**Helicopter sensor pod with a pan and tilt camera ball**

**Who and why**
- Fire crews map wildfires by helicopter from about 500 m. They need a pod that moves between aircraft and does its computing on board.

**What it does**
- Aims a thermal and a visible camera, 0.12 kg together.
- Pans without end; tilts from 40° above level to 120° below; 120°/s on both axes.
- Runs an image computer, finds its position by satellite and sends data over the mobile network.
- Measures airspeed and the air's temperature, humidity and pressure.

**Fits the aircraft**
- Bracket: two level, fore-and-aft holes for 6 mm quick-release pins, 158 mm apart, through walls 25 mm thick.
- Supply: 28 V DC (18 to 36 V), 55 W at most, surges of 80 V for 0.1 s. Plug M12 L-coded.
- Ethernet: plug M12 X-coded. Both plugs are up to 20 mm across.
- Bonding strap with an M4 eye.
- The pilot can cut the camera drives while the computer keeps running.
- One person swaps the pod in 5 minutes.

**Limits**
- Size: 320 x 200 x 210 mm (length, width, height).
- Mass: 4 kg.

**Conditions**
- Flights of 3 hours, up to 70 m/s, in rain, smoke and dust.
- -30 to +45 °C. Icing weather is excluded.
- Hard landing of 6 g.

**Business**
- 100 pods a year.
- Build cost below €12,000 each, with at most €10,000 of one-off tooling for the whole product.
- Processes and suppliers are open.

# The design

**What the brief comes down to**

Three loads set the structure. At 70 m/s a 110 mm ball sees ½ x 1.2 x 70² x 0.0095 m² x 0.5 = 14 N of drag. A 6 g landing on 3.4 kg gives 200 N. Up to 55 W has to leave a closed box. The tooling limit matters as much: €10,000 won't pay for a casting die and a set of moulds, so every piece must come from stock, sheet or powder.

**A ball in a fork, under a fixed hull**

Computer, supply and radios stay in a fixed hull; the cameras move, with the two boards that serve them. For the ball I weigh one arm against two. One arm would stack motor, encoder and two bearings in a single hub, pushing into the space for the cameras. Two arms put the motor on the right and the encoder on the left, with one bearing each. The same hub, stub shaft, nut and arm cover then serve both sides.

**Why the ball is 110 mm**

Side by side, the thermal lens and the visible camera take 52 of the 58 mm between the hubs, which leaves too little for mounts and leads. I stack them above and below a 6.5 mm aluminium bench, with parallel sight lines. The visible lens's rim then lies 50.9 mm from the centre (36 forward, 36 down). The shell's inner radius is 52, so a 100 mm ball with the same 3 mm wall wouldn't hold it.

The windows are germanium, 3 mm thick, and glass, 2 mm. The tilt drive board sits on the bench, so its inertial sensor moves with the cameras. A brass weight in the rear shell balances the cameras and motor.

**Turning without gears**

Half a degree of gear backlash moves the picture 4.4 m at 500 m, so I look at direct drive first. I want 120°/s within 0.1 s, which is 21 rad/s².

- Tilt: 0.76 kg at a 40 mm radius is 0.0012 kg m², so 25 N mm. Two light PTFE lips add 5. The 35 mm frameless motor gives 60 rated and 110 peak.
- Pan: with the yoke, 0.0021 kg m² needs 44 N mm, and the larger lip adds 8. The 45 mm motor gives 120 rated and 210 peak.

Each millimetre between the drag's line and an axis costs another 14 N mm. Rated torque leaves room for 2 mm on tilt and almost 5 on pan, so gears go.

The pan spindle runs in two 6805 bearings with centres 18.5 mm apart. Drag on the ball, 87 mm under the upper one, puts 14 x 87 / 18.5 = 66 N on the lower one, against a static rating of about 2,600 N. The lower outer ring floats in a seat with 0.03 mm of play. From +20 to -30 °C aluminium closes on steel by about 0.021 mm, so even the seat's least play, 0.025 mm (F7), keeps it free.

**Leads through endless pan**

Endless pan rules out a cable loop. A 12-circuit capsule slip ring hangs inside the hollow spindle. A second lies on the tilt axis, so no lead flexes in the ball. Leads run through a 12 mm channel in the milled yoke and down the left arm to a plug. A screw in the right arm runs in a slot of the side ring and stops tilt about 3° beyond each end of its travel.

**Hanging from pins 158 mm apart**

The hull needs only 133 mm across its fins. Milling it wide enough for the pins would mean a blank of about 180 mm, mostly turned into chips. Instead, two 6061 rails hang from a 7075 bridge whose lugs stand just ahead of its feet. Bridge and feet are one piece, so the pod's overhang prises no screw between them. The right pin bore is round and the left is a slot with 0.5 mm each way, so both pins enter the bracket.

In a landing each pin takes 100 N. I estimate the centre of mass 30 mm from the lugs: 3,000 N mm over 21 mm³ is about 140 MPa in a solid pin. Ball-lock pins are bored for their release rod, so the real stress is higher. They must be ordered in hardened 17-4 PH (yield about 1,000 MPa); the model names no grade. The feet hang the rails on four M3 screws, 50 N each on average, or 50 / 5 = 10 MPa; A4 steel yields from 210, which leaves room for uneven load. The four 4 mm rail dowels see 50 / 12.6 = 4 MPa on average.

**A hull that is its own heat sink**

A fan needs openings, and smoke and rain would come in. So the hull is milled from 6061-T6 with 1.4 mm fins and 2 mm gaps. The computer lies face down on a pad and an aluminium spreader on the hull's floor. The power board's 4 W cross a 22 x 28 mm pad, squeezed to 3.5 mm, at 3 W/m K: 7.6 K.

Metal pieces are milled or turned, but for one heat strap cut from sheet by laser. The nose, its cover and panel, the lower box and its floor, and the yoke's lead cover are sintered PA12. None needs a mould, and the nose lets radio through, so the mobile antennas stick inside its cheeks. The satellite antenna sits under an acetal lid on the bridge.

**Power and air data**

An input board fuses the supply at 5 A (55 W at 18 V is 3.1 A) and holds surges to 43 V. The power board makes one 12 V rail for the computer and one for the gimbal; the pilot's line cuts only the second. A steel probe and two static ports feed a pressure sensor through hoses, with a water trap on the probe's side. The air board sits behind membranes in a box under the tail, about 25 mm below the warm hull.

**Keeping water out**

Both hull covers squeeze a 1.5 mm silicone gasket to 1.15 mm, with a lip that stops on the rim. O-rings seal the ball's shells to the hubs, and sponge cord seals their seam. Membrane vents keep pressure off both rooms.

**Assembly and service**

Rails and nose go onto the hull first, then the computer, pan unit, boards and yoke. The ball is built on the bench and lifted between the arms. A sleeve and four M2 screws hold each side, and two of those screws jack the sleeve out again. Covers and bridge go on last.

**Check against the brief**

- Cameras: met, 0.103 kg chosen and 0.12 kg allowed for.
- Travel: met, endless pan and +40 to -120° tilt. The view is smaller. Straight ahead, the chin of the nose starts to cut the thermal picture by 27° up at the latest, and covers its axis from about 36°. Straight aft, the lower box covers the thermal axis down to about 13° below level. Both stay open: the chin must be cut back, the ball hung lower and the box moved, unless the buyer, still to be asked, can spare those views.
- Speed: the torque sums hold in still air. Wind is to be tested; if the drag's line strays over 2 mm from the tilt axis, speeding up draws on peak torque, and from about 4 mm steady drag alone takes the rated torque, so that motor must grow.
- Computing, radio links and air data: fitted; to be tested.
- Bracket, plugs and strap: met. The sockets are 22 mm apart, which leaves 2 mm between 20 mm plugs. The pins' locking balls sit 26.5 mm behind the lugs, just past a 25 mm wall.
- Supply: 12 V x (2.2 + 2) A + 4 W = 54.4 W, before the input board's own losses. That is close to 55 W, so it is to be tested, as are surges. Losses above 0.6 W call for a lower current limit on the gimbal.
- Pilot's cut-off: met by the separate rail. There are no brakes, so the ball then swings free. Only the seals' friction slows it yet: the drive boards must be made to short the motors' windings.
- Swap in 5 minutes: to be tested. Pins and plugs need no tool, but the strap's screw needs a key.
- Size: met, 281 x 180 x 183.5 mm with the probe, of 320 x 200 x 210.
- Mass: the budget is 3.0 kg and my sum of the pieces nearer 3.4; both are under 4. To be weighed.
- Cold start at -30 °C, and cooling over 3 hours, above all standing at +45 °C: to be tested. The hull's rise in still air must be worked out first, as its 2 mm gaps then draw little air.
- Rain, smoke and dust: to be tested. The windows aren't proof against hail, and the probe has no heater.
- 6 g: with hardened pins the sums leave margin; pins and whole pod are to be proof-tested.
- Cost: not costed; quotes must show under €12,000 a pod and at most €10,000 of tooling. Mould-free processes, shared left and right pieces and one drive board design for both axes serve it.

design.py (build123d, millimetres) builds the pieces and their assembly, and ends with product, the parts list, where each made piece names the folder of its shop programs. Its other words: bodies: what moves as one, the first standing still; joins: how the copies of a body hold; joints: a tree, each at 0 in the pose drawn; cables: drawn only; order: each copy with the way it comes from, and how far; show: about six seconds of the product at work; stands: false if it is held, hung or bolted down; mounted: what a wall, door or bench holds; comes_out: pulls right out; yearly: how many are made in a year; spec: the ratings, loads, sizes and flows of such a product; drives: what moves each axis; tools: tool points with their payload. Part 1 of 4:

FILE: design.py
"""Helicopter sensor pod: a finned computer housing on two ball-lock pins, with a direct-drive pan and tilt camera ball."""
from functools import cache
from math import cos, radians, sin, sqrt, tan

from build123d import *


# x forward, z up, origin on the pan axis at the foot of the ball. An outline is given by its left half (+y).
# ---- metric screws: pitch, clearance hole, cap head, countersunk head
PITCH = {1.6: 0.35, 2: 0.4, 2.5: 0.45, 3: 0.5, 4: 0.7, 6: 1}
CLEAR = {1.6: 1.8, 2: 2.2, 2.5: 2.7, 3: 3.4, 4: 4.5}
CAP_HEAD = {1.6: 3, 2: 3.8, 2.5: 4.5, 3: 5.5, 4: 7}
SUNK_HEAD = {1.6: 3, 2: 4.48, 2.5: 5.6, 3: 6.72}
BUTTON_HEAD = {2.5: 4.7, 3: 5.7, 4: 7.6}
HEX_KEY = {1.6: 1.5, 2: 1.5, 2.5: 2, 3: 2.5, 4: 3}
MOUTH = 0.5
THIN_RUN_OUT = 1.5  # pitches of core hole past a thread in a thin wall, which keeps 0.8 behind the drill's point

# ---- seals: free size, then the gap that it is squeezed to
GASKET_T, GASKET, GASKET_LIP, GASKET_PLAY, RECESS_R = 1.5, 1.15, 1, 0.1, 3.2  # soft silicone sheet, in a recess whose outer lip stops the cover on the rim
CORD_D, CORD_GAP, CORD_GROOVE, SPONGE_GAP = 1.5, 1.2, 2, 1  # O-rings, and the sponge cord between the shells
HOLE_GRIP, LEAD_GRIP = 1.14, 0.85  # a grommet's outside over its hole, and its bore over its lead
SQUEEZE, WASHER_T = 0.3, 1  # oversize of a rubber bush in its seat; bonded washer under a screw that passes a wall

# ---- main housing
HALF_W, FRONT_X, BAY_Z, RIM_Z, CORNER_R = 62, 44, 114.5, 144, 6
BREAK_X, TOP_SLOPE, BOTTOM_SLOPE = -76, 17, 8
BELLY_X, BELLY_Z, BELLY_R, BELLY_LEAN = -66, 81.1, 136, 30  # the hollow cone behind the turning yoke, from its lower edge
FIN_PITCH, FIN_GAP, FIN_TAPER, FINS_BELOW, FINS_ABOVE, HULL_R = 3.4, 2, 0.35, 16, 6, 20
FIN_ROOT = [(-194, 13), (-174.5, 39.7), (-140, 58.5), (-108, HALF_W), (-88, HALF_W), (-40, 45.5)]
FIN_TIP = [(-197, 14), (-177.5, 42), (-143, 63), (-120, 66.5), (-88, 66), (-42, 47.5)]
UPPER_TIP = [*FIN_TIP[:4], (-104, HALF_W - 0.1)]
HORN_R = 8
BELLY_GROOVES, BELLY_PITCH, BELLY_GROOVE_W, BELLY_GROOVE_DEPTH, BELLY_GROOVE_L = 17, 4, 2, 2.5, 35
RIB_Z, RIB_GAP, RIB_DEPTH, RIB_FROM_X = (115.7, 117.4, 119.1), 0.8, 1, -29
TAIL_ROOM, ROOM_R = [(-185, 11), (-169, 34.5), (-138, 52), (-107, 55), (-83.5, 55)], 8.5
TAIL_FLOOR, STEP_X, STEP_FLOOR, SUMP_X, SUMP_L, SUMP_FLOOR = 84, -128, 75, -175.5, 35, 70
SIDE_ROOM, SIDE_FLOOR = (-134, -97, 25, 48), 79.3  # beside the heat spreader
BAY_FROM_X, WALL, BAY_FLOOR, BAY_R = -69, 7, 123, 6.5
BAY_BOSS_H, BAY_BOSS_L, BAY_BOSS_RUN = 2.4, 8, 6  # keeps the thread of each front rail screw blind
BAY_POCKETS = [([(BAY_FROM_X, 17), (-41, 17), (-33, 29), (-33, 45.5), (-62, 45.5), (BAY_FROM_X, 33)], 117.5),
               ([(BAY_FROM_X, -45), (-57.5, -45), (-57.5, 2), (BAY_FROM_X, 2)], 106),
               ([(BAY_FROM_X, 17), (-55, 17), (-55, 45.5), (BAY_FROM_X, 45.5)], 106),
               ([(0, 43), (18, 40), (36, 22), (36, 54), (0, 54)], 118.5),
               ([(24, -34), (36, -22), (36, -54), (24, -54)], 118.5)]  # outline and floor; they save weight
BAY_POCKET_R, EARTH_AT, LUG_T, LUG_L = 5.5, (-8, 46), 0.8, {2: 5.5, 3: 8}
WELL_R, WELL_Z = 41, 117.5
NICHE_D, NICHES = 50, [(-92, 56, 120, 135), (-92, 64, 92, 120), (-96, 56, TAIL_FLOOR, 92)]  # x, length, floor and roof: cable window and niches in the bulkhead
UNDERCUT_D, UNDERCUTS = 20, [(-57, -45, 48.5, 124, 136), (-9, 22, 48.5, 124, 136), (-124, -100, 46.5, 100, 118)]  # two x, y, floor and roof; they thin the side walls under the rim's threads
RAIL_TAP_L, NOSE_TAP_L, EARTH_TAP_L, BOARD_TAP_L, SHORT_POST_TAP_L, SHORT_POST_STUD = 7.1, 4.7, 6, 3.5, 3.7, 3  # blind in the sealed walls
LEAD_HOLE, PLUG_HOLE, LEAD_D, COAX_D = 5, 8, 2, 1.2  # the larger hole lets a four-way plug through

# ---- covers
COVER_T, COVER_HOLLOW, COVER_GAP = 7.7, 4.7, 0.3
COVER_PLAN = [*FIN_TIP[:2], (-140.5, 60), (-108, HALF_W), (BREAK_X - COVER_GAP, HALF_W)]
COVER_SCREWS = [(-189.5, 10), (-168.3, 39.3), (-135.5, 55.5), (-102.5, 58.5), (-82, 58.5)]
BULKHEAD_SCREW_X, BULKHEAD_SCREW_Y = (-79.4, -72.2), 20  # rear cover and deck are each held twice across the bulkhead
COVER_GROOVES, COVER_GROOVE_PITCH, COVER_GROOVE_W, COVER_GROOVE_DEPTH, COVER_GROOVE_END = 7, 12, 6, 1.5, -42
COVER_PAD_X, COVER_PAD_L, COVER_PAD_W, COVER_PAD_H = -22, 32, 70, 1.2
DECK_Z, DECK_TOP, DECK_TOP_X, DECK_TOP_HALF, DECK_SKIN = 156, 163, -9, 50, 2
DECK_ROOMS = [(BAY_FROM_X, FRONT_X - WALL, HALF_W - WALL, 151), (-58, FRONT_X - WALL, HALF_W - WALL, DECK_Z - DECK_SKIN), (-50, -6.5, 49.5, 157.5), (-44.5, -9, 49.5, 159.5)]
DECK_SCREWS, DECK_SCREW_Z = [(BULKHEAD_SCREW_X[1], BULKHEAD_SCREW_Y), (-58, 58.5), (-34, 58.5), (-10, 58.5), (20, 58.5), (40.5, 22)], 150
PORT_D, VENT_AT, GNSS_LEAD_AT = 12.2, (-31, -4), (-12.5, 12)
PLUG_AT, DATA_AT, PLUG_SEAT_Z, PLUG_SEAT_D = (-34, 39), (-34, 17), 162, 17  # M12 sockets for supply and Ethernet, with room for plugs 20 across

# ---- nose
NOSE_X, NOSE_BACK, NOSE_CORNER, NOSE_FLANK, NOSE_R = 69, -11, (61.8, 56.5), (35.8, 83), 25
NOSE_MID, NOSE_TOP, CREST_Z, NOSE_WALL, NOSE_PLAY, BLEND_R = 143.2, 158, 172.3, 3, 0.2, 1
NOSE_SECTION = [(11.6, CREST_Z), (25.5, NOSE_TOP), (71.3, NOSE_TOP), (NOSE_FLANK[1], 148.3)]  # mirrored about NOSE_MID
PANEL_SECTION, PANEL_T, PANEL_R = [(7.7, 167), (22, 153.3), (70, 153.3), (79, 146)], 1.2, 2.5
PANEL_SCREWS, PANEL_LUG_W, PANEL_LUG_Z, PANEL_SINK = [(59.5, 35.5), (42, 68.5)], 7, (135.5, 139.5), 2.2  # lugs behind the panel, screwed from below
LID_Z, LID_INSET, LID_BACK, LID_HALF, LID_EAR = DECK_Z + NOSE_PLAY, 1.2, -1.5, 70.3, 57.5
CREST_FOOT = [(72, 25.5), (45, 25), (37, 35.5), (37, 53), (4, 53)]
CREST_BAR_Z, CREST_BAR_X, CREST_BAR_HALF, CREST_NOTCH, CREST_STEM_X = 175, (24.5, 37), 39, 22, 45.5
HUMP_FOOT = [(-6, 68.5), (27, 68.5), (27, 52), (LID_BACK, 52), (-6, 58)]
HUMP_TOP, HUMP_Z = [(-2, 64), (18, 64), (19, 55.5), (0.5, 55.5), (-2, 58.8)], 163
LID_SCREWS, CREST_SCREW_X, GABLE_T = [(-5.5, 67.8), (46.5, 64.8), (61.2, 41)], 63, 3.4
LID_HOLE_D, LID_SPOT_D = 3.1, 5.4  # ISO 273 coarse for M2.5, as cover and frame are both sintered
NOSE_SCREW_Y, NOSE_SCREW_Z, NOSE_BOSS, NOSE_BUSH_D, NOSE_ACCESS_D = (-53, -10, 10, 53), 138.5, (8, 4), 5, 6.2  # driven from the front, behind the panel
NOSE_LEAD_Y, COAX_Y, NOSE_LEAD_Z, NOSE_BACK_WALL = 30, 44, 136, 2.5
CHEEK_Y, AERIAL, AERIAL_AT = 80.5, (35, 6, 2), (12.5, 142.8)  # cellular antenna on the inside of each cheek, clear of the metal
PROBE_Y, PROBE_Z, PROBE_L, PROBE_D, PROBE_FOOT_D, PROBE_CONE, PROBE_BORE = 34, 165.7, 46.5, 5.3, 8, 15, 2.5
COLLAR_D, COLLAR_L = (13, 9.8), 4.5
STATIC_X, STATIC_D, STATIC_SOCKET_L, HOSE_D, STATIC_HOSE_D, WEEP_D = 23, 1.2, 1.8, 3.2, 2, 2.5  # a static port in the lower bevel of each cheek
NIPPLE_D, NIPPLE_L, CHEEK_DRAIN_AT = 2.1, 2, (-5, 67.3)
HOSE_EYES, HOSE_EYE_Z, HOSE_EYE_D, HOSE_EYE_T = [(52, 47, FRONT_X), (52, -47, FRONT_X), (61.5, -16, NOSE_X)], 144.3, (5, 2.6), 2  # x, y and the wall that each stands on
PROBE_THREAD, PROBE_THREAD_L, PROBE_NECK_D, ELBOW, ELBOW_THREAD, BARB_L = 6, 10, 4.7, 4.5, 3, 4

# ---- side rails, bridge with its feet, and pins
RAIL_X, RAIL_TOP, RAIL_OUT, RAIL_BOTTOM = (-104, -16), 152.5, 90, 120.5
RAIL_SECTION = [(HALF_W, RAIL_TOP), (79, RAIL_TOP), (RAIL_OUT, 142.8), (RAIL_OUT, 130.5), (80, RAIL_BOTTOM), (HALF_W, RAIL_BOTTOM)]
RAIL_SLANT, RAIL_EDGE = [(RAIL_X[0], 130.5), (-85.5, RAIL_TOP)], 1.5
RAIL_ROOMS, RAIL_ROOM_TOP, RAIL_ROOM_Y = [(-87, -29.5, 131), (-75.5, -35.5, 123.5)], 144, 86.5
RAIL_SCREW_X, RAIL_SCREW_Z, RAIL_SEAT_Y, RAIL_SINK_D = (-81, -30), 125.5, 70, 7.7  # driven from outside, under the strip
RAIL_DOWEL_X, RAIL_DOWEL_Z, RAIL_DOWEL_D, RAIL_DOWEL_L = (-93, -24), 134, 4, 8  # they carry the pod's weight
RAIL_DOWEL_DEPTH = RAIL_DOWEL_L / 2 + 0.8
BOND_X = -27  # screw for the aircraft's bonding strap, on the left rail
STRIP_X, STRIP_W, STRIP_T, STRIP_SCREW_X, DRAIN_X, DRAIN_D = (-96, RAIL_X[1]), 11, 3, (-90.5, -21), -100.3, 4.5
PLUG_SCREW_AT = (78.5, 139.5)  # this screw only blanks a thread for accessories
RAIL_PINHOLES, RAIL_PINHOLE_D = [(80.7, 135.2), (79.5, 129.6)], 1.5
FOOT_X, POST_X, POST_TOP = -66.5, (-27, -16), 164.5
FOOT_SECTION = [(64, RAIL_TOP), (79, RAIL_TOP), (82, 155.5), (82, 157.8), (78.8, 161), (68, 161), (68, 163.3), (64, 163.3)]
FOOT_SCREW_X, FOOT_SCREW_Y, FOOT_SEAT_Z, FOOT_SINK_D, FOOT_DRAIN_W = (-57.5, -36), 76, 158, 7.5, 5  # each counterbore opens through the bevel, and so drains
FOOT_SLOT_X, FOOT_SLOT_Y, FOOT_SLOT_Z, FOOT_SLOT_W = -46.5, 71, 158.3, 8
PIN_Y, PIN_Z, PIN_D, PIN_TAIL_X = 79, 170.8, 6, -56.5
PIN_FLOAT = 0.5  # the left bore is a slot, so that both pins enter the aircraft's bracket
PIN_NECK_D, PIN_NECK_L, PIN_DISC_D, PIN_DISC_T, PIN_BUTTON_D, PIN_BUTTON_L = 9.5, 8.8, 20, 2.5, 7.2, 5.5
LUG_X, LUG_OUT, LUG_TOP, LUG_R = (-26, -13), 86, 177.6, 4
BLOCK_X, BLOCK_TOP, BLOCK_HALF, BLOCK_LID_T = (-18.4, 4), 182, 26.5, 1.5
BRIDGE_TOP = [(BLOCK_HALF, BLOCK_TOP), (31, 177.5), (63, 174.5), (71.5, LUG_TOP), (LUG_OUT, LUG_TOP)]
BRIDGE_UNDER = [(FOOT_SECTION[0][0], 166.5), (58, 170.3), (35, 168.5)]
BRIDGE_PLAN = [(BLOCK_X[1], 31), (LUG_X[1], 71), (LUG_X[1], LUG_OUT), (LUG_X[0], LUG_OUT), (LUG_X[0], 66), (BLOCK_X[0], 31)]
BRIDGE_EYE = [(-1.5, 35), (-12.5, 62), (-21.5, 62), (-16, 35)]
BLOCK_ROOM_HALF, BLOCK_FLOOR, BLOCK_WALL, PANE_T, PANE_Z = 20.3, 171, 1.8, 2, 173
BLOCK_SCREW_AT, LAMP_AT, LAMP_D = (-8, 23), (-1.5, 2), 2
SHELF_Y, SHELF_Z, BLOCK_HOLE_D = -1, 177.8, 6  # the antenna stands on a shelf, level with the rim; the leads' hole drains the room

# ---- lower box
BOX_X, BOX_HALF, BOX_Z, BOX_R, BOX_WALL, BOX_PORT_AT = (-182, -126.5), 14.5, 34, 3, 2, (-134, 55.5)
BOX_FOOT_INSET, BOX_FOOT_SINK = 3.6, 0.8  # of the four screws in the floor
BOX_SCREW_X, BOX_LEAD_X, AIR_BOARD_Z = (SUMP_X, -133), -160, 42
BOX_SLOT, BOX_SLOT_PITCH, BOX_WEEP_AT, FLOOR_MEMBRANE, PORT_MEMBRANE_D = (18, 1.6), 3.2, (-170, 9), (15, 22, 0.3), 8  # membranes let the air in and keep spray out

# ---- turret, from the centre of the ball; S is the distance from it along the tilt axis
BALL_R, PAN = 55, 9
ARCH_R, ARCH_IN_R, ARCH_EDGE, CROWN, ARM_R, ARM_IN_S, ARM_OUT_S = 65.3, 56.5, 3, 61.5, 26, 48, 54.5
ARM_FLAT_R, ARM_BEVEL, ARM_COVER_R, ARM_COVER_TOP, ARM_COVER_T, ARM_COVER_PLAY = 17.3, 30, 16.8, 35.5, 2, 0.2
ARM_SCREW_R, ARM_SCREW_UP, ARM_SCREW_SINK, BULGE_R, BULGE_L, BULGE_H = 14, 24.5, 1.2, 11, 21, 2.7
ARM_ROOM_R, ARM_ROOM_S, BULGE_ROOM_R, BULGE_ROOM_H = 11.5, 50, 8, 3.3
ARM_DRAIN_AT, ARM_DRAIN_D = (5, -11.5), 4  # the cable's room is open to the weather, and drains here
ARM_RAMP, ARM_RAMP_L, KEYWAY_W, KEYWAY_DEPTH, KEYWAY_R = 0.6, 4, 2.1, 0.9, 10  # lead the ball in between the arms and clock its stub shafts
CHANNEL_W, CHANNEL_R, CHANNEL_END_R, CHANNEL_FROM = 12, 60.5, 10, 33.5  # the ball's plug passes its window into the arm
ARCH_GROOVE_X, ARCH_GROOVE_ANGLES = 15.5, (45, 66)  # as wide and deep as the channel; they save weight
LEAD_COVER_R, LEAD_COVER_T, LEAD_COVER_ANGLES, LEAD_RIB_W, LEAD_RIB_TO, LEAD_SCREW_ANGLES = 56.6, 1, (35, 84), 4.4, 72, (42, 66)
YOKE_EARTH_ANGLE = 113  # in the right half of the channel
SHELL_IN_R, SHELL_S, SHELL_POLE_R, SEAM_TILT, LAP_R, LAP_L, LAP_PLAY = 52, 41.4, 12.5, 22.5, 53.4, 2, 0.1
SHELL_SCREW_ANGLES, SHELL_SCREW_R, SHELL_SCREW_S, SHELL_SCALLOP_D = range(-90, 180, 45), 36.3, 39.7, 3.4  # radial, outside the ball's seal
WINDOWS = {"thermal": (-14.5, 9.5, 48.5, 51, 3, 47.4), "visible": (0, -32, 53.5, 24, 2, 20.8)}  # bearing, elevation, flat, glass, thickness, opening
WINDOW_LAND, WINDOW_BED = 0.4, 0.3  # each window is bevelled at 45 degrees and lies on a silicone bed
RING_S, RING_SCREW_R = (41.5, 47.5), 23.5
RING_SCREW_ANGLES, RING_LIP_T, RING_LIP_GAP = (-10, 90, 190, 270), 1.5, 0.25  # the ring fits one way; its lip is the labyrinth ahead of the seal
TILT_RANGE, STOP_BEYOND = (-120, 40), 2
STOP_R, STOP_ANGLE, STOP_D, STOP_SEAT_S, STOP_SINK_D, STOP_SLOT_W, STOP_SLOT_DEPTH = 18.6, 52, 3, 50.7, 6.5, 3.6, 3.4  # a screw that bears 3 N m from a hand

# ---- tilt joint: 6802 bearings, frameless motor 35 x 7.5
TILT_BEARING, TILT_BEARING_S, SHIM_T = (15, 24, 5), 38, 0.6  # C3, as the inner rings are pressed on
TILT_MOTOR_D, TILT_GAP_D, TILT_MOTOR_S = 35, 21.5, (29, 36.5)
# Spring-energised PTFE lips, 0.04 N/mm at a friction of 0.1 on tracks of Ra 0.2: 2.5 N mm each on tilt, 8 N mm on pan.
TILT_SEAL, TILT_SEAL_S = (20, 26, 2.5), 43.3  # its case stops the floating bearing
HUB_D, HUB_S, HUB_PLAY, HUB_NOSE_D, HUB_NECK_D, HUB_DISC_S, HUB_WEB_S = 74.4, 29, 0.05, 30, 40, 34.5, 37.5
HUB_SEAL_D, HUB_SEAL_S, HUB_SEAL_STRETCH = 70, 36.25, 0.3  # the shells crush this O-ring into a step of the hub
HUB_POCKET_R, HUB_POCKET_W, HUB_POCKETS, HUB_PAD = 27, 12, [(12, 56), (112, 56)], (27.5, -18.5, -9.5)
HUB_SCREW_S, HUB_SINK_D = 37.8, 6.5
STUB_FLANGE_D, STUB_FLANGE_S, STUB_SHOULDER_D, STUB_END_S, STUB_BORE, SOCKET_S = TILT_SEAL[0], 43.3, 17, 24.5, 8, 44
STUB_SCREW_R, STUB_SCREW_ANGLES, STUB_KEY_ANGLE, STUB_KEY_L, STUB_KEY_H, STUB_TAP_L = 7.5, (0, 90, 180, 240), 300, 4, 0.7, 3.1
SLEEVE_D, SLEEVE_L, SLEEVE_RIM_D, SLEEVE_RIM_T, SLEEVE_JACK_R = 10, 5.5, 22, 1.5, 8.5
TILT_NUT_D, TILT_NUT_S, NUT_T, NUT_PIN_D, FINE_PITCH, RELIEF_W, RELIEF_DEPTH, SEAT_GRIP = 20, 28.5, 3.5, 1.2, 0.75, 1.5, 0.6, 0.01
SLIP, LEAD_IN, SEAL_RAMP, SEAL_GRIP = 0.02, 0.3, (0.5, 0.8), 0.08
BALL_SOCKET_S, BALL_PLUG_TOP = 34, 55.5
TILT_SLIP_S = 4  # the free end of a second capsule slip ring, which lies on the tilt axis with its rotor in the left stub
CLIP_Y, CLIP_T, CLIP_SCREW_X, CLIP_TAB = (8, 15), 1, 11.5, 4  # the P-clip that holds its case to the bench

# ---- optical bench and cameras
BENCH_Z, BENCH_X, BENCH_SHOULDER_X, BENCH_TAIL_X, BENCH_TAIL_HALF = (-17.5, -11), 27, -32.5, -44, 21
BENCH_HOLE_Z, BENCH_SCREW_X, BENCH_DOWEL_X, DOWEL_D, BENCH_EARTH_AT = -14, 23, 16, 2, (-2.2, -19)
STATOR_ROOM_D, STATOR_ROOM = TILT_MOTOR_D + 1, 0.5  # a relief in each end, so that the bench bears on the hub alone
BENCH_EYE, BENCH_LEAD_AT, CAMERA_LEAD_D = (-34, -14, -10, 10), (9, 20.5), 1.5
THERMAL_AT, THERMAL_CORE, THERMAL_LENS = (7.5, -12, 8), (12, 21, 21), (26, 25)
VISIBLE_AT, VISIBLE_BODY, VISIBLE_LENS, VISIBLE_SCREWS = (1, 0, -28), (42, 26, 24), (16, 14), [(0, 7), (18, 7)]
# Each camera lies in a channel 1.2 wider than it; a silicone cord presses it on the other side, which sets its line of sight.
THERMAL_LIP, CAMERA_HOLE_D, CAMERA_SINK_D, CAMERA_CORD_L, VISIBLE_CORD_X = (1.2, 1.5), 2.6, 4.5, 11, (-13, 15)
WEIGHT_D, WEIGHT_T, WEIGHT_LEAN, WEIGHT_ASIDE = 26, 12.3, 15, 25  # opposite the cameras and to the left, away from the motor: it balances both tilt and pan

# ---- pan joint: 6805 bearings, frameless motor 45 x 9, 12.5 mm slip ring
PAN_BEARING, PAN_BEARING_Z, PAN_SPRING_H, PAN_SEAT_PLAY = (25, 37, 7), (120, 138.5), 0.7, 0.03  # C3; a wave spring sets the preload, 60 N
PAN_MOTOR_D, PAN_GAP_D, PAN_MOTOR_Z = 45, 31.6, (128.5, 137.5)
MOUNT_SPIGOT_D, MOUNT_FLANGE_D, MOUNT_FLANGE_T, MOUNT_D, MOUNT_TOP, MOUNT_SCREW_R = 48, 66, 3, 54, 139.5, 30
MOUNT_SEAL_D, MOUNT_SEAL_Z = 45, 121.4
PAN_SEAL, PAN_SHOULDER_D, CAP_TOP, CAP_SCREW_R = (36, 42, 2), 33.5, 145.5, 24.75
CAP_NOTCH_ANGLE, CAP_NOTCH_R, CAP_NOTCH_W = 157.5, 19.7, 5  # open, for the stator's lead with its plug on
SPINDLE_FLANGE_D, SPINDLE_SHOULDER_D, SPINDLE_PILOT_D, SPINDLE_PILOT_L, SPINDLE_BORE, SPINDLE_SEAT_Z, SPINDLE_TOP = PAN_SEAL[0], 28.5, 23, 1.5, 20, 146.6, 151
YOKE_SCREW_R, YOKE_SCREW_SEAT, PAN_NUT_D, PAN_NUT_Z = 15.5, 58.6, 32, 147.3
PAN_ENCODER_D, ENCODER_Z, ENCODER_T, ENCODER_GAP = 44, 144.5, 2, 0.5
BRACKET_Z, BRACKET_T, BRACKET_W, BRACKET_HUB_D, BRACKET_SLOT_W, BRACKET_SLOT_Z = 151.5, 1.8, 8, 20, 6, 147.5
TROUGH_X, TROUGH_W, TROUGH_FLOOR_Z, TROUGH_R = (-23, -10), 10, 152.3, 2.2  # carries the slip ring's leads over the turning spindle, nut and encoder ring
TUBE_D, TUBE_FOOT, TUBE_BORE = 16.4, 135, 10
SLIP_RING, SLIP_TOP, SLIP_ROTOR = (12.5, 20), 146, (7.9, 4)
GLAND_D, GLAND_T, GLAND_GAP, GLAND_LEAD_X, GLAND_EARTH_Y, EARTH_D = 21.1, 3, 0.5, 1.4, -1.9, 1  # closes the spindle's bore under the slip ring, round its three leads

# ---- electronics
BOARD_T, SPACER_H = 1.6, 3.5
DRIVE_BOARD, DRIVE_HOLES, PAN_BOARD_AT, TILT_BOARD_AT = (38, 42), (32, 36), (-48.5, 31.3), (-25, 0)
VIDEO_SPACER_H, VIDEO_SOCKET_X, VIDEO_PARTS_H, VIDEO_CHIP_X, VIDEO_CHIP = 15, 15, 4, -2, (16, 16, 2)
STRAP, STRAP_X, STRAP_POST_Y, STRAP_POST_H, STRAP_PAD = (16, 57, 2), -28, 24.8, 25, (14, 16, 1.5)  # leads the encoder's heat into the bench
POWER_BOARD, POWER_HOLES, POWER_BOARD_AT = (38, 61), (26, 55), (-48.5, -21.5)
POWER_PAD, POWER_PAD_AT = (22, 28, 3.8), (-46.5, -28)  # under both converters, on the bay's floor
INPUT_NOTCH, INPUT_SPACER_H = (26, 21.5), 8  # the input board stands over the carrier, notched for its plugs
INPUT_PLUGS = {"aircraft": (15.5, 25), "filtered": (15.5, -25)}
AIR_BOARD, AIR_HOLE_X, AIR_PLUG = (28, 20), 11, (-3, 5)
DRIVE_PLUGS = {"bus in": (5.5, -17), "motor": (-6.5, -17), "bus out": (-6, 17), "encoder": (6.7, 17)}
POWER_PLUGS = {"supply": (0, 26.3), "gimbal": (15.2, 16), "computer": (15.8, 3.5), "can": (15.2, -7)}
CARRIER, CARRIER_HOLES, CARRIER_AT, CARRIER_Z = (82.6, 58.8), (75, 51), (-125.5, 0), 95  # for a 69.6 x 45 module
SPREADER, SPREADER_HOLES, SPREADER_AT, PAD_T, PAD_GAP = (33, 44, 3), (25, 36), (-110, 0), 1.25, 1
RECEIVER_AT, RECEIVER, RECEIVER_HOLE_X = (4, -43), (36, 15, 5), 15
PRESSURE_AT, PRESSURE, PRESSURE_FOOT, PITOT_PORT_Y = (51, -33), (9, 22, 9), 147, -27  # high on the nose's back wall, its port down
TRAP_AT, TRAP, TRAP_INLET = (53, -22), (12, 16, 6), (56.5, -17)
TEE_AT, TEE = (48.5, 16, 153.5), 4
DESICCANT, DESICCANT_X = (15, 18, 3), -146

UP = (Align.CENTER, Align.CENTER, Align.MIN)
DOWN = (Align.CENTER, Align.CENTER, Align.MAX)
CUT, KEEP = Mode.SUBTRACT, Mode.INTERSECT
SIDES = (-1, 1)


def mirrored(half):
    return [*half, *[(x, -y) for x, y in reversed(half)]]


def across(half):
    """A section (y, z), given by its left half."""
    return [*half, *[(-y, z) for y, z in reversed(half)]]


def facing(at, way):
    """A place whose z axis points along way."""
    return Plane(origin=at, z_dir=way).location


def corners(centre, size):
    return [(centre[0] + i * size[0] / 2, centre[1] + j * size[1] / 2) for i in SIDES for j in SIDES]


def at_angles(r, angles):
    return [(r * cos(radians(angle)), r * sin(radians(angle))) for angle in angles]


def circle_of(r, count, start=0):
    return at_angles(r, [start + 360 * k / count for k in range(count)])


def on(points, z, down=False):
    return [Location((x, y, z), (180 * down, 0, 0)) for x, y in points]


def outline(points, radius=0, where=lambda v: True):
    """A face through the points, with the chosen corners rounded."""
    turn = sum(a[0] * b[1] - a[1] * b[0] for a, b in zip(points, [*points[1:], points[0]]))
    with BuildSketch(mode=Mode.PRIVATE) as face:
        Polygon(*(points if turn > 0 else points[::-1]), align=None)
        if radius:
            fillet([v for v in face.vertices() if where(v)], radius)
    return face.sketch


def oblong(x0, x1, y0, y1, radius=0):
    return outline([(x0, y0), (x1, y0), (x1, y1), (x0, y1)], radius)


def slot_plan(start, end, width):
    """Round at both ends, about these centres."""
    with BuildSketch(mode=Mode.PRIVATE) as slot:
        SlotCenterPoint(((start[0] + end[0]) / 2, (start[1] + end[1]) / 2), end, width)
    return slot.sketch


def inset(face, by):
    with BuildSketch(mode=Mode.PRIVATE) as smaller:
        add(face)
        if by:
            offset(amount=-by, kind=Kind.INTERSECTION)
    return smaller.sketch


def layer(face, z0, z1, mode=Mode.ADD, plane=Plane.XY):
    """Extrudes the face between two heights over the plane."""
    return extrude(plane.offset(z0) * face, amount=z1 - z0, dir=plane.z_dir, mode=mode)


def turned(profile, mode=Mode.ADD):
    """Revolves a profile (r, z) about Z."""
    revolve(Plane.XZ * outline(profile), Axis.Z, mode=mode)


def drilled(places, d, depth):
    with Locations(*places):
        Cylinder(d / 2, depth, align=DOWN, mode=CUT)


def led_in(place, d, depth):
    """A bore with a chamfer at its mouth."""
    with Locations(place):
        CounterSinkHole(d / 2, d / 2 + MOUTH, depth, counter_sink_angle=90)


def tapped(places, d, depth, run_out=2):
    """Blind threads; the core hole runs on for so many pitches."""
    drilled(places, d, depth)
    drilled(places, d - PITCH[d], depth + run_out * PITCH[d])


def countersunk(places, d, depth):
    with Locations(*places):
        CounterSinkHole(CLEAR[d] / 2, SUNK_HEAD[d] / 2, depth, counter_sink_angle=90)


def revolved(profile):
    with BuildPart(mode=Mode.PRIVATE) as part:
        turned(profile)
    return part.part


def ring(outer, inner, z0, z1):
    return revolved([(inner / 2, z0), (outer / 2, z0), (outer / 2, z1), (inner / 2, z1)])


# ================================================================ planes and screw places
SLOPE = Plane((BREAK_X, 0, RIM_Z), x_dir=(cos(radians(TOP_SLOPE)), 0, sin(radians(TOP_SLOPE))), z_dir=(-sin(radians(TOP_SLOPE)), 0, cos(radians(TOP_SLOPE))))
BELLY_AXIS_X = BELLY_X + BELLY_R
BOTTOM = Plane((BELLY_X, 0, BELLY_Z), x_dir=(0, 1, 0), z_dir=(sin(radians(BOTTOM_SLOPE)), 0, -cos(radians(BOTTOM_SLOPE))))
BELLY = Plane(BOTTOM.origin, x_dir=(sin(radians(BELLY_LEAN)), 0, cos(radians(BELLY_LEAN))), z_dir=(cos(radians(BELLY_LEAN)), 0, -sin(radians(BELLY_LEAN))))
TURRET = Location((0, 0, BALL_R), (0, 0, PAN))
RIGHT, LEFT = Rot(90, 0, 0), Rot(0, 0, 180) * Rot(90, 0, 0)  # z points out along the tilt axis, y up
ARMS = (RIGHT, LEFT)
SEAM = Rot(0, 90 + SEAM_TILT, 0)  # z points to the pole of the front shell


def bottom_z(x):
    return BELLY_Z + (x - BELLY_X) * tan(radians(BOTTOM_SLOPE))


def belly_r(z):
    return BELLY_R - (z - BELLY_Z) * tan(radians(BELLY_LEAN))


def on_slope(points):
    return [((x - BREAK_X) / cos(radians(TOP_SLOPE)), y) for x, y in points]


def strip_plane(side):
    """The lower bevel of a side rail."""
    (y0, z0), (y1, z1) = RAIL_SECTION[3:5]
    return Plane((0, side * (y0 + y1) / 2, (z0 + z1) / 2), x_dir=(1, 0, 0), z_dir=(0, side, -1))


def window_place(name):
    bearing, elevation, flat = WINDOWS[name][:3]
    return Rot(0, 0, bearing) * Rot(0, 90 - elevation, 0) * Pos(0, 0, flat)


def wall_places(xs, z, y):
    """Places on both sides, facing out."""
    return [facing((x, side * y, z), (0, side, 0)) for side in SIDES for x in xs]


def nose_screw_places(x):
    return [facing((x, y, NOSE_SCREW_Z), (1, 0, 0)) for y in NOSE_SCREW_Y]


def bevel_place(x, corners, side=1):
    """The middle of a bevel between two corners (y, z), the upper one first, facing out."""
    (y0, z0), (y1, z1) = corners
    return facing((x, side * (y0 + y1) / 2, (z0 + z1) / 2), (0, side * (z0 - z1), y1 - y0))


def channel_place(angle, r):
    """In the yoke's channel, facing the ball's centre; y runs toward the left arm."""
    (y, z), = at_angles(1, [angle])
    return Plane((0, r * y, r * z), x_dir=(-1, 0, 0), z_dir=(0, -y, -z)).location


def belly_grooves():
    """Each groove of the belly: its y, its floor over the plane BELLY, and where it ends."""
    ys = [(k - BELLY_GROOVES // 2) * BELLY_PITCH for k in range(BELLY_GROOVES)]
    rises = [(BELLY_R - sqrt(BELLY_R**2 - y * y)) * cos(radians(BELLY_LEAN)) for y in ys]
    return [(y, rise - BELLY_GROOVE_DEPTH, BELLY_GROOVE_L + rise * tan(radians(BELLY_LEAN))) for y, rise in zip(ys, rises)]


COVER_HOLES = on_slope(mirrored([*COVER_SCREWS, (BULKHEAD_SCREW_X[0], BULKHEAD_SCREW_Y)]))
LID_SCREW_PLACES = [*on(mirrored(LID_SCREWS), NOSE_TOP), Pos(CREST_SCREW_X, 0, CREST_Z)]
RAIL_DOWEL_PLACES = wall_places(RAIL_DOWEL_X, RAIL_DOWEL_Z, HALF_W)
BOND_PLACE = bevel_place(BOND_X, RAIL_SECTION[1:3])
STATIC_PLACES = [bevel_place(STATIC_X, [(y, 2 * NOSE_MID - z) for y, z in NOSE_SECTION[:1:-1]], side) for side in SIDES]
COAX_PLACES = [facing((FRONT_X - WALL, side * COAX_Y, NOSE_LEAD_Z), (-1, 0, 0)) for side in SIDES]
LEAD_PLACES = [facing((FRONT_X - WALL, NOSE_LEAD_Y, NOSE_LEAD_Z), (-1, 0, 0)), Pos(BOX_LEAD_X, 0, STEP_FLOOR)]
BOX_SCREW_PLACES = [Pos(x, 0, z) for x, z in zip(BOX_SCREW_X, (SUMP_FLOOR, STEP_FLOOR))]
POST_PLACES = [Pos(x, y, STEP_FLOOR if x < STEP_X else TAIL_FLOOR) for x, y in corners(CARRIER_AT, CARRIER_HOLES)]
BAY_BOARD_HOLES = corners(PAN_BOARD_AT, DRIVE_HOLES) + corners(POWER_BOARD_AT, POWER_HOLES)
RECEIVER_HOLES = [(RECEIVER_AT[0] + side * RECEIVER_HOLE_X, RECEIVER_AT[1]) for side in SIDES]
THIN_WALL_THREADS = [(nose_screw_places(FRONT_X), 3, NOSE_TAP_L), (on([EARTH_AT], BAY_FLOOR), 3, EARTH_TAP_L),
                     (on(BAY_BOARD_HOLES, BAY_FLOOR), 2, BOARD_TAP_L), (POST_PLACES[2:], 2.5, SHORT_POST_TAP_L)]
MOUNT_HOLES, CAP_HOLES, YOKE_HOLES = circle_of(MOUNT_SCREW_R, 4, 45), circle_of(CAP_SCREW_R, 4), circle_of(YOKE_SCREW_R, 4, 45)
ARM_HOLES = [*[(side * ARM_SCREW_R, up) for side in SIDES for up in (0, ARM_SCREW_UP)], (0, -ARM_SCREW_R)]
STUB_HOLES, STUB_KEY = at_angles(STUB_SCREW_R, STUB_SCREW_ANGLES), at_angles(STUB_SCREW_R, [STUB_KEY_ANGLE])
SLEEVE_JACKS, RING_HOLES = circle_of(SLEEVE_JACK_R, 2, 135), at_angles(RING_SCREW_R, RING_SCREW_ANGLES)
BENCH_HOLES = [(side * BENCH_SCREW_X, BENCH_HOLE_Z) for side in SIDES]
BENCH_DOWELS = [(side * BENCH_DOWEL_X, BENCH_HOLE_Z) for side in SIDES]
THERMAL_SCREWS = [(THERMAL_AT[0], THERMAL_AT[1] + side * 6) for side in SIDES]
ARM_SEAT_S = ARM_OUT_S - ARM_COVER_T
STOP_AT = circle_of(STOP_R, 1, STOP_ANGLE)
CHANNEL_SEAT_R = sqrt(CHANNEL_R**2 - 2**2)  # where an M2 ring terminal lies in the curve
LEAD_SCREW_PLACES = [channel_place(angle, LEAD_COVER_R + 0.1) for angle in LEAD_SCREW_ANGLES]
LEAD_TAP_PLACES, YOKE_EARTH, CHANNEL_TAP_L = [channel_place(angle, CHANNEL_SEAT_R) for angle in LEAD_SCREW_ANGLES], channel_place(YOKE_EARTH_ANGLE, CHANNEL_SEAT_R), 2.8
STRAP_POSTS, CLIP_SCREW_AT = mirrored([(STRAP_X, STRAP_POST_Y)]), (CLIP_SCREW_X, sum(CLIP_Y) / 2)


# ================================================================ housing and covers
def hull_plan(half, taper=0):
    """An outline of the tail, round at every corner but the two at the front."""
    return inset(outline(mirrored(half), HULL_R, lambda v: v.X < half[-1][0] - 1), taper)


def tip_plan(taper):
    with BuildSketch(mode=Mode.PRIVATE) as plan:
        add(hull_plan(FIN_TIP, taper))
        fillet(plan.vertices().group_by(Axis.X)[-1], HORN_R)
    return plan.sketch


def bay_plan(by=0):
    return outline(mirrored([(-100, HALF_W - by), (FRONT_X - by, HALF_W - by)]), CORNER_R - by, lambda v: v.X > 0)


def bay_room():
    return oblong(BAY_FROM_X, FRONT_X - WALL, WALL - HALF_W, HALF_W - WALL, BAY_R)


def bay_floor():
    """The bay between its bosses."""
    x, y, half = RAIL_SCREW_X[1], HALF_W - WALL, BAY_BOSS_L / 2
    boss = [(x - half - BAY_BOSS_RUN, y), (x - half, y - BAY_BOSS_H), (x + half, y - BAY_BOSS_H), (x + half + BAY_BOSS_RUN, y)]
    return outline(mirrored([(BAY_FROM_X, y), *boss, (FRONT_X - WALL, y)]), BAY_R)


def fin_grooves():
    """Each groove between two fins: its lower side, and how far it stands in from the top outline."""
    return [(BAY_Z - FIN_GAP - k * FIN_PITCH, max(k, 0) * FIN_TAPER) for k in range(-FINS_ABOVE, FINS_BELOW)]


@cache
def make_main_housing():
    with BuildPart() as housing:
        layer(bay_plan(), BAY_Z, RIM_Z)
        layer(hull_plan(FIN_ROOT), BAY_Z, RIM_Z)
        # fins: below BAY_Z, each a little smaller than the one above it
        layers = []
        for z, taper in fin_grooves():
            if z > BAY_Z:
                layers.append(layer(hull_plan(UPPER_TIP), z + FIN_GAP - FIN_PITCH, z, Mode.PRIVATE))
            else:
                tips = tip_plan(taper)
                with BuildSketch(mode=Mode.PRIVATE) as roots:
                    add(tips)
                    add(hull_plan(FIN_ROOT, taper), mode=KEEP)
                layers += [layer(tips, z + FIN_GAP - FIN_PITCH, z, Mode.PRIVATE), layer(roots.sketch, z, z + FIN_GAP, Mode.PRIVATE)]
        add(layers)
        split(bisect_by=SLOPE, keep=Keep.BOTTOM)
        split(bisect_by=BOTTOM, keep=Keep.BOTTOM)
        # grooved belly, and the well in which the yoke turns
        with Locations((BELLY_AXIS_X, 0, 60)):
            Cone(belly_r(60), belly_r(BAY_Z), BAY_Z - 60, align=UP, mode=CUT)
        drilled([Pos(0, 0, WELL_Z)], 2 * WELL_R, WELL_Z - BAY_Z)
        add([layer(outline([(-20, y - BELLY_GROOVE_W / 2), (end, y - BELLY_GROOVE_W / 2), (end, y + BELLY_GROOVE_W / 2), (-20, y + BELLY_GROOVE_W / 2)],
                           BELLY_GROOVE_W / 2 - 0.01, lambda v: v.X > 0), floor, floor + 12, Mode.PRIVATE, BELLY) for y, floor, end in belly_grooves()], mode=CUT)
        # fine ribs round the lower edge of the front bay; their grooves run out on a radius
        with BuildSketch(mode=Mode.PRIVATE) as groove:
            add(oblong(RIB_FROM_X, FRONT_X + 5, -HALF_W - 5, HALF_W + 5))
            add(bay_plan(RIB_DEPTH), mode=CUT)
            with Locations(*[(RIB_FROM_X, side * (HALF_W - RIB_DEPTH + 10)) for side in SIDES]):
                Circle(10)
        for z in RIB_Z:
            layer(groove.sketch, z, z + RIB_GAP, CUT)
        # computer bay, its floor stepped down the slope
        layer(outline(mirrored(TAIL_ROOM), ROOM_R), TAIL_FLOOR, RIM_Z, CUT)
        (x0, y0), (x1, y1) = TAIL_ROOM[1:3]
        layer(outline(mirrored([*TAIL_ROOM[:2], (STEP_X, y0 + (y1 - y0) * (STEP_X - x0) / (x1 - x0))]), ROOM_R), STEP_FLOOR, TAIL_FLOOR, CUT)
        for side in SIDES:
            layer(oblong(*SIDE_ROOM[:2], side * SIDE_ROOM[2], side * SIDE_ROOM[3], ROOM_R), SIDE_FLOOR, TAIL_FLOOR, CUT)
        with BuildSketch(Plane.XY.offset(SUMP_FLOOR)):
            with Locations((SUMP_X, 0)):
                SlotOverall(SUMP_L, 2 * ROOM_R, rotation=90)
        extrude(amount=STEP_FLOOR - SUMP_FLOOR, mode=CUT)
        # front bay, seat of the pan unit, cable window
        layer(bay_floor(), BAY_FLOOR, RIM_Z, CUT)
        for points, z in BAY_POCKETS:
            layer(outline(points, BAY_POCKET_R), z, BAY_FLOOR, CUT)
        led_in(Pos(0, 0, BAY_FLOOR), MOUNT_SPIGOT_D, 10)
        for x, length, floor, roof in NICHES:
            layer(slot_plan((x, -length / 2), (x, length / 2), NICHE_D), floor, roof, CUT)
        for side in SIDES:
            for x0, x1, y, floor, roof in UNDERCUTS:
                layer(slot_plan((x0, side * y), (x1, side * y), UNDERCUT_D), floor, roof, CUT)
        # holes
        tapped([SLOPE.location * place for place in on(COVER_HOLES, 0)], 2.5, 5.5)
        tapped(on(mirrored(DECK_SCREWS), RIM_Z), 2.5, 5)
        drilled(on(MOUNT_HOLES, BAY_FLOOR), 3, 6)
        tapped(on(RECEIVER_HOLES, BAY_FLOOR), 2, 3.7)
        tapped(POST_PLACES[:2] + on(corners(SPREADER_AT, SPREADER_HOLES), TAIL_FLOOR), 2.5, 4)
        for places, size, depth in THIN_WALL_THREADS:
            tapped(places, size, depth, THIN_RUN_OUT)
        tapped(wall_places(RAIL_SCREW_X, RAIL_SCREW_Z, HALF_W), 4, RAIL_TAP_L)
        drilled(RAIL_DOWEL_PLACES, RAIL_DOWEL_D, RAIL_DOWEL_DEPTH)
        drilled(BOX_SCREW_PLACES, CLEAR[3], WALL + 1)
        drilled(COAX_PLACES, LEAD_HOLE, WALL + 1)
        drilled(LEAD_PLACES, PLUG_HOLE, WALL + 3)
    return housing.part


def rear_recess():
    """The room for the gasket, inside the cover's lip."""
    with BuildSketch(mode=Mode.PRIVATE) as room:
        add(hull_plan(on_slope([*FIN_ROOT[:4], (BREAK_X - COVER_GAP, HALF_W)]), GASKET_LIP))
        fillet(room.vertices().group_by(Axis.X)[-1], RECESS_R)
    return room.sketch


def cover_pad(by, radius):
    half_l, half_w = COVER_PAD_L / 2 - by, COVER_PAD_W / 2 - by
    return oblong(COVER_PAD_X - half_l, COVER_PAD_X + half_l, -half_w, half_w, radius)


@cache
def make_rear_cover():
    """Stands on the plane SLOPE; its sides are plumb."""
    top = COVER_T
    with BuildPart() as cover:
        layer(hull_plan(COVER_PLAN), 80, 180, plane=Plane(SLOPE.location.inverse()))
        layer(oblong(-150, 20, -70, 70), 0, top, KEEP)
        layer(cover_pad(0, 3), top, top + COVER_PAD_H)
        with BuildSketch(Plane.XY.offset(top)):
            for y, start in cover_grooves():
                with Locations(((start + COVER_GROOVE_END) / 2, y)):
                    SlotOverall(COVER_GROOVE_END - start, COVER_GROOVE_W)
        extrude(amount=-COVER_GROOVE_DEPTH, mode=CUT)
        layer(rear_recess(), 0, GASKET, CUT)
        layer(outline(on_slope(mirrored(TAIL_ROOM)), ROOM_R), 0, COVER_HOLLOW, CUT)
        layer(cover_pad(COVER_T - COVER_HOLLOW, ROOM_R), 0, COVER_HOLLOW + COVER_PAD_H, CUT)
        drilled(on(COVER_HOLES, top), CLEAR[2.5], top)
    return cover.part

def cover_grooves():
    """Each groove of the rear cover: its y and its rear end, which follows the tail."""
    ys = [(k - COVER_GROOVES // 2) * COVER_GROOVE_PITCH for k in range(COVER_GROOVES)]
    return [(y, -114 + round(y * y / 60)) for y in ys]


@cache
def make_rear_gasket():
    with BuildPart() as gasket:
        layer(inset(rear_recess(), GASKET_PLAY), 0, GASKET_T)
        layer(outline(on_slope(mirrored(TAIL_ROOM)), ROOM_R), 0, GASKET_T, CUT)
        drilled(on(COVER_HOLES, GASKET_T), CLEAR[2.5], GASKET_T)
    return gasket.part


def deck_plan():
    return outline(mirrored([(BREAK_X, HALF_W), (FRONT_X, HALF_W)]), CORNER_R, lambda v: v.X > 0)


def deck_recess():
    with BuildSketch(mode=Mode.PRIVATE) as room:
        add(inset(deck_plan(), GASKET_LIP))
        fillet(room.vertices().group_by(Axis.X)[0], RECESS_R)
    return room.sketch


@cache
def make_deck_cover():
    rise = DECK_TOP - DECK_Z
    with BuildPart() as deck:
        layer(deck_plan(), RIM_Z, DECK_Z)
        loft([Pos(0, 0, z) * oblong(BREAK_X, DECK_TOP_X + out, -DECK_TOP_HALF - out, DECK_TOP_HALF + out) for z, out in ((DECK_Z, rise), (DECK_TOP, 0))], ruled=True)
        split(bisect_by=SLOPE.offset(COVER_T), keep=Keep.BOTTOM)
        layer(deck_recess(), RIM_Z, RIM_Z + GASKET, CUT)
        for x0, x1, half, z in DECK_ROOMS:
            layer(oblong(x0, x1, -half, half, BAY_R), RIM_Z, z, CUT)
        drilled(on(mirrored(DECK_SCREWS), DECK_Z), CLEAR[2.5], 15)
        drilled(on(mirrored(DECK_SCREWS), DECK_TOP), 5, DECK_TOP - DECK_SCREW_Z)
        drilled(on([PLUG_AT, DATA_AT], DECK_TOP), PLUG_SEAT_D, DECK_TOP - PLUG_SEAT_Z)
        drilled(on([VENT_AT, PLUG_AT, DATA_AT], DECK_TOP), PORT_D, 5)
        drilled(on([GNSS_LEAD_AT], DECK_TOP), LEAD_HOLE, 5)
    return deck.part


@cache
def make_deck_gasket():
    with BuildPart() as gasket:
        layer(inset(deck_recess(), GASKET_PLAY), 0, GASKET_T)
        layer(bay_room(), 0, GASKET_T, CUT)
        drilled(on(mirrored(DECK_SCREWS), GASKET_T), CLEAR[2.5], GASKET_T)
    return gasket.part


# ================================================================ nose
@cache
def nose_plan(by=0):
    (cx, cy), (fx, fy) = NOSE_CORNER, NOSE_FLANK
    far = (2 * fx - cx, 2 * fy - cy)  # the flank, run on past the side
    with BuildSketch(mode=Mode.PRIVATE) as plan:
        with BuildLine():
            ThreePointArc((cx, -cy), (NOSE_X, 0), (cx, cy))
            Polyline((cx, cy), far, (-40, far[1]), (-40, -far[1]), (far[0], -far[1]), (cx, -cy))
        make_face()
        fillet([v for v in plan.vertices() if v.X > fx], NOSE_R)
    return inset(plan.sketch, by)


def nose_section(upper, radius=0):
    """A front view that is the same above and below NOSE_MID."""
    return outline(across([*upper, *[(y, 2 * NOSE_MID - z) for y, z in reversed(upper)]]), radius)


def panel_body(play):
    with BuildPart(mode=Mode.PRIVATE) as panel:
        layer(inset(nose_section(PANEL_SECTION, PANEL_R), -play), 20, NOSE_X + 1, plane=Plane.YZ)
        layer(nose_plan(), 100, 180, KEEP)
        layer(nose_plan(PANEL_T), 100, 180, CUT)
    return panel.part


def lug_plan(x, y, play):
    return slot_plan((x, y), (NOSE_X, y), PANEL_LUG_W + 2 * play)


def panel_lugs(play):
    """Each runs from its screw forward into the panel."""
    with BuildPart(mode=Mode.PRIVATE) as lugs:
        for x, y in mirrored(PANEL_SCREWS):
            layer(lug_plan(x, y, play), PANEL_LUG_Z[0], PANEL_LUG_Z[1] + 2 * play)
        layer(nose_plan(PANEL_T / 2), 100, 180, KEEP)
    return lugs.part


def lid_plan(play):
    """The front cover from above; it stands back from the gable of the frame."""
    gable = NOSE_SECTION[1][0] + 1
    with BuildSketch(mode=Mode.PRIVATE) as plan:
        add(outline(mirrored([(LID_BACK - play, LID_EAR - play), (NOSE_BACK - play, LID_EAR - play), (NOSE_BACK - play, LID_HALF + play), (NOSE_X, LID_HALF + play),
                              (NOSE_X, gable - play), (NOSE_X - GABLE_T + play, gable - play)])))
        add(nose_plan(LID_INSET - play), mode=KEEP)
    return plan.sketch


def insert_holes(places, d, length):
    """Holes for heat-set inserts, with room for the screw's tip."""
    drilled(places, d + 1, length)
    drilled(places, d + 0.2, length + 2)


LID_INSERT_PLACES = [place * Pos(0, 0, LID_Z - NOSE_TOP) for place in LID_SCREW_PLACES]
NOSE_SEAT_X = FRONT_X + NOSE_BOSS[1]
NOSE_FLOOR = 2 * NOSE_MID - NOSE_TOP + NOSE_WALL
PANEL_INSERT_PLACES, PANEL_SCREW_PLACES = (on(mirrored(PANEL_SCREWS), z, True) for z in (PANEL_LUG_Z[0], NOSE_FLOOR - NOSE_WALL + PANEL_SINK))


@cache
def make_nose_frame():
    with BuildPart(mode=Mode.PRIVATE) as room:
        layer(outline(across([(LID_HALF - 2.5, 180), (LID_HALF - 2.5, 156.5), (CHEEK_Y, 147), (CHEEK_Y, 139.4), (70, NOSE_FLOOR)])), NOSE_BACK + NOSE_WALL, NOSE_X, plane=Plane.YZ)
        layer(nose_plan(NOSE_WALL + 1), 100, 180, KEEP)
        layer(oblong(-40, FRONT_X + NOSE_BACK_WALL, -HALF_W - NOSE_BACK_WALL, HALF_W + NOSE_BACK_WALL, CORNER_R), 100, 180, CUT)
        with Locations(*on(mirrored(LID_SCREWS), LID_Z)):
            Cylinder(3.8, 9.5, align=DOWN, mode=CUT)
        with Locations(*nose_screw_places(NOSE_SEAT_X)):
            Cylinder(NOSE_BOSS[0] / 2, NOSE_BOSS[1], align=DOWN, mode=CUT)
        # a boss under each lug of the panel, and the eyes that carry the static hoses
        for x, y in mirrored(PANEL_SCREWS):
            layer(lug_plan(x, y, 1), NOSE_FLOOR, PANEL_LUG_Z[0], CUT)
        for x, y, wall in HOSE_EYES:
            layer(slot_plan((x, HOSE_EYE_Z), (wall, HOSE_EYE_Z), HOSE_EYE_D[0]), -y - HOSE_EYE_T / 2, HOSE_EYE_T / 2 - y, CUT, Plane.XZ)
    with BuildPart() as nose:
        layer(nose_section(NOSE_SECTION, BLEND_R), NOSE_BACK, NOSE_X + 1, plane=Plane.YZ)
        layer(nose_plan(), 100, 180, KEEP)
        add(room.part, mode=CUT)
        layer(lid_plan(NOSE_PLAY), LID_Z, 180, CUT)
        layer(oblong(-40, FRONT_X, -HALF_W - NOSE_PLAY, HALF_W + NOSE_PLAY, CORNER_R), 100, 180, CUT)
        # post behind the gable for the screw of the crest
        layer(oblong(CREST_SCREW_X - 3.5, NOSE_X - 2.5, -3.5, 3.5), NOSE_FLOOR + 17, CREST_Z + LID_Z - NOSE_TOP)
        add(panel_body(0.15), mode=CUT)
        add(panel_lugs(NOSE_PLAY), mode=CUT)
        drilled(PANEL_SCREW_PLACES, CLEAR[2] + NOSE_PLAY, PANEL_LUG_Z[0] - NOSE_FLOOR + NOSE_WALL)
        drilled([place * Pos(0, 0, PANEL_SINK) for place in PANEL_SCREW_PLACES], CAP_HEAD[2] + 2 * NOSE_PLAY, PANEL_SINK)
        drilled([facing((x, y + HOSE_EYE_T / 2, HOSE_EYE_Z), (0, 1, 0)) for x, y, _ in HOSE_EYES], HOSE_EYE_D[1], HOSE_EYE_T)
        insert_holes(LID_INSERT_PLACES, 2.5, 4)
        drilled(nose_screw_places(NOSE_SEAT_X), NOSE_BUSH_D, NOSE_BOSS[1])
        drilled(nose_screw_places(NOSE_X), NOSE_ACCESS_D, NOSE_X - NOSE_SEAT_X)
        # static ports, each with a socket inside for its nipple, and the drains under the water trap and the cheeks
        drilled(STATIC_PLACES, STATIC_D, NOSE_WALL + 1)
        drilled([place * Pos(0, 0, STATIC_SOCKET_L - NOSE_WALL) for place in STATIC_PLACES], NIPPLE_D + 0.1, NIPPLE_L)
        drilled(on([(TRAP_AT[0], PITOT_PORT_Y), *mirrored([CHEEK_DRAIN_AT])], NOSE_FLOOR), WEEP_D, NOSE_WALL + 1)
        drilled([Pos(WALL) * place for place in (*COAX_PLACES, LEAD_PLACES[0])], PLUG_HOLE, 3)
        # a window in each inner wall, through which the antenna is stuck to the cheek
        with BuildSketch(Plane.XZ):
            with Locations(AERIAL_AT):
                Rectangle(AERIAL[0] + 2, AERIAL[1] + 1)
        extrude(amount=HALF_W + 3, both=True, mode=CUT)
        # the chin is cored from behind, and drains the nose
        layer(outline(across([(9, 117), (19, 127.5)])), FRONT_X, NOSE_X - 5, CUT, Plane.YZ)
        drilled(on([(52, side * 4) for side in SIDES], NOSE_FLOOR), 4, 5)
    return nose.part


@cache
def make_front_panel():
    with BuildPart() as panel:
        add(panel_body(0))
        add(panel_lugs(0))
        insert_holes(PANEL_INSERT_PLACES, 2, 3)
    return panel.part


PROBE_PLACE = facing((CREST_BAR_X[1], PROBE_Y, PROBE_Z), (1, 0, 0))


def faceted(points, blended=lambda middle: False):
    """The convex solid that has these corners, with a blend on each edge whose middle is chosen."""
    with BuildPart(mode=Mode.PRIVATE) as solid:
        ConvexPolyhedron(points)
        edges = [edge for edge in solid.edges() if blended(edge.center())]
        if edges:
            fillet(edges, BLEND_R)
    return solid.part


@cache
def make_front_cover():
    stem, (bar_back, bar_front), skin = NOSE_SECTION[0][0], CREST_BAR_X, NOSE_TOP - LID_Z
    lifted = lambda points, z: [(x, y, z) for x, y in mirrored(points)]
    with BuildPart() as lid:
        layer(oblong(NOSE_BACK, NOSE_X, -LID_HALF, LID_HALF), LID_Z, NOSE_TOP)
        # crest: a cross bar, a stem that runs to the gable, and a facet in each corner between them
        add(faceted(lifted(CREST_FOOT[3:], NOSE_TOP) + lifted([(bar_back, CREST_BAR_HALF), (bar_front, CREST_BAR_HALF)], CREST_BAR_Z),
                    lambda middle: middle.Z > CREST_BAR_Z - 1 and middle.X < bar_front - 1))
        layer(outline(across(NOSE_SECTION[:2]), BLEND_R, lambda v: v.Y > NOSE_TOP + 1), bar_front, NOSE_X, plane=Plane.YZ)
        add(faceted(lifted(CREST_FOOT[1:3], NOSE_TOP) + lifted([(bar_front, CREST_NOTCH)], CREST_BAR_Z) + lifted([(CREST_STEM_X, stem)], CREST_Z)))
        for side in SIDES:
            add(faceted([(x, side * y, z) for points, z in ((HUMP_FOOT, NOSE_TOP), (HUMP_TOP, HUMP_Z)) for x, y in points], lambda middle: middle.Z > HUMP_Z - 1 and abs(middle.Y) > HUMP_TOP[-1][1] + 1))
        layer(lid_plan(0), LID_Z, 180, KEEP)
        # hollow under the stem and the bar, where the probe's hose lies
        layer(outline(across([(stem - 0.8, CREST_Z - skin), (NOSE_SECTION[1][0] - 1, LID_Z)])), bar_front - 8, NOSE_X, CUT, Plane.YZ)
        add(faceted(lifted([(7, 50), (bar_front - 7, 50)], LID_Z) + lifted([(22, CREST_BAR_HALF), (bar_front - 7, CREST_BAR_HALF)], CREST_Z - skin)), mode=CUT)
        drilled(LID_SCREW_PLACES, LID_HOLE_D, 3)
        drilled([place * Pos(0, 0, 6) for place in LID_SCREW_PLACES], LID_SPOT_D, 6)
        with Locations(PROBE_PLACE):
            Cylinder(PROBE_THREAD, PROBE_THREAD_L, align=DOWN)
            Cone(COLLAR_D[0] / 2, COLLAR_D[1] / 2, COLLAR_L, align=UP)
        drilled([PROBE_PLACE * Pos(0, 0, 2 * COLLAR_L)], PROBE_FOOT_D + 2 * NOSE_PLAY, 2 * COLLAR_L)
        drilled([PROBE_PLACE], PROBE_THREAD + 1, PROBE_THREAD_L)
    return lid.part


PROBE_PROFILE = [(PROBE_D / 2 - 0.7, PROBE_L), (PROBE_D / 2, PROBE_L - 1.2), (PROBE_D / 2, PROBE_CONE), (PROBE_FOOT_D / 2, 1.5), (PROBE_FOOT_D / 2, 0)]
PROBE_TAIL = [(PROBE_NECK_D / 2, -PROBE_THREAD_L), (PROBE_THREAD / 2, 0.6 - PROBE_THREAD_L), (PROBE_THREAD / 2, -RELIEF_W), (PROBE_NECK_D / 2, -RELIEF_W), (PROBE_NECK_D / 2, 0)]
ELBOW_SEAT, ELBOW_TAP_L = Pos(0, 0, -PROBE_THREAD_L) * Rot(180, 0, 0), 5


@cache
def make_probe():
    with BuildPart() as probe:
        turned([(PROBE_BORE / 2, PROBE_L), *PROBE_PROFILE, *PROBE_TAIL[::-1], (PROBE_BORE / 2, -PROBE_THREAD_L)])
        drilled([ELBOW_SEAT], ELBOW_THREAD, ELBOW_TAP_L)
    return probe.part


# ================================================================ side rails, bridge, lower box
def strip_screw_places(side, z=0):
    return [strip_plane(side).location * Pos(x, 0, z) for x in STRIP_SCREW_X]


def plug_screw_place(side):
    return facing((RAIL_X[1], side * PLUG_SCREW_AT[0], PLUG_SCREW_AT[1]), (1, 0, 0))
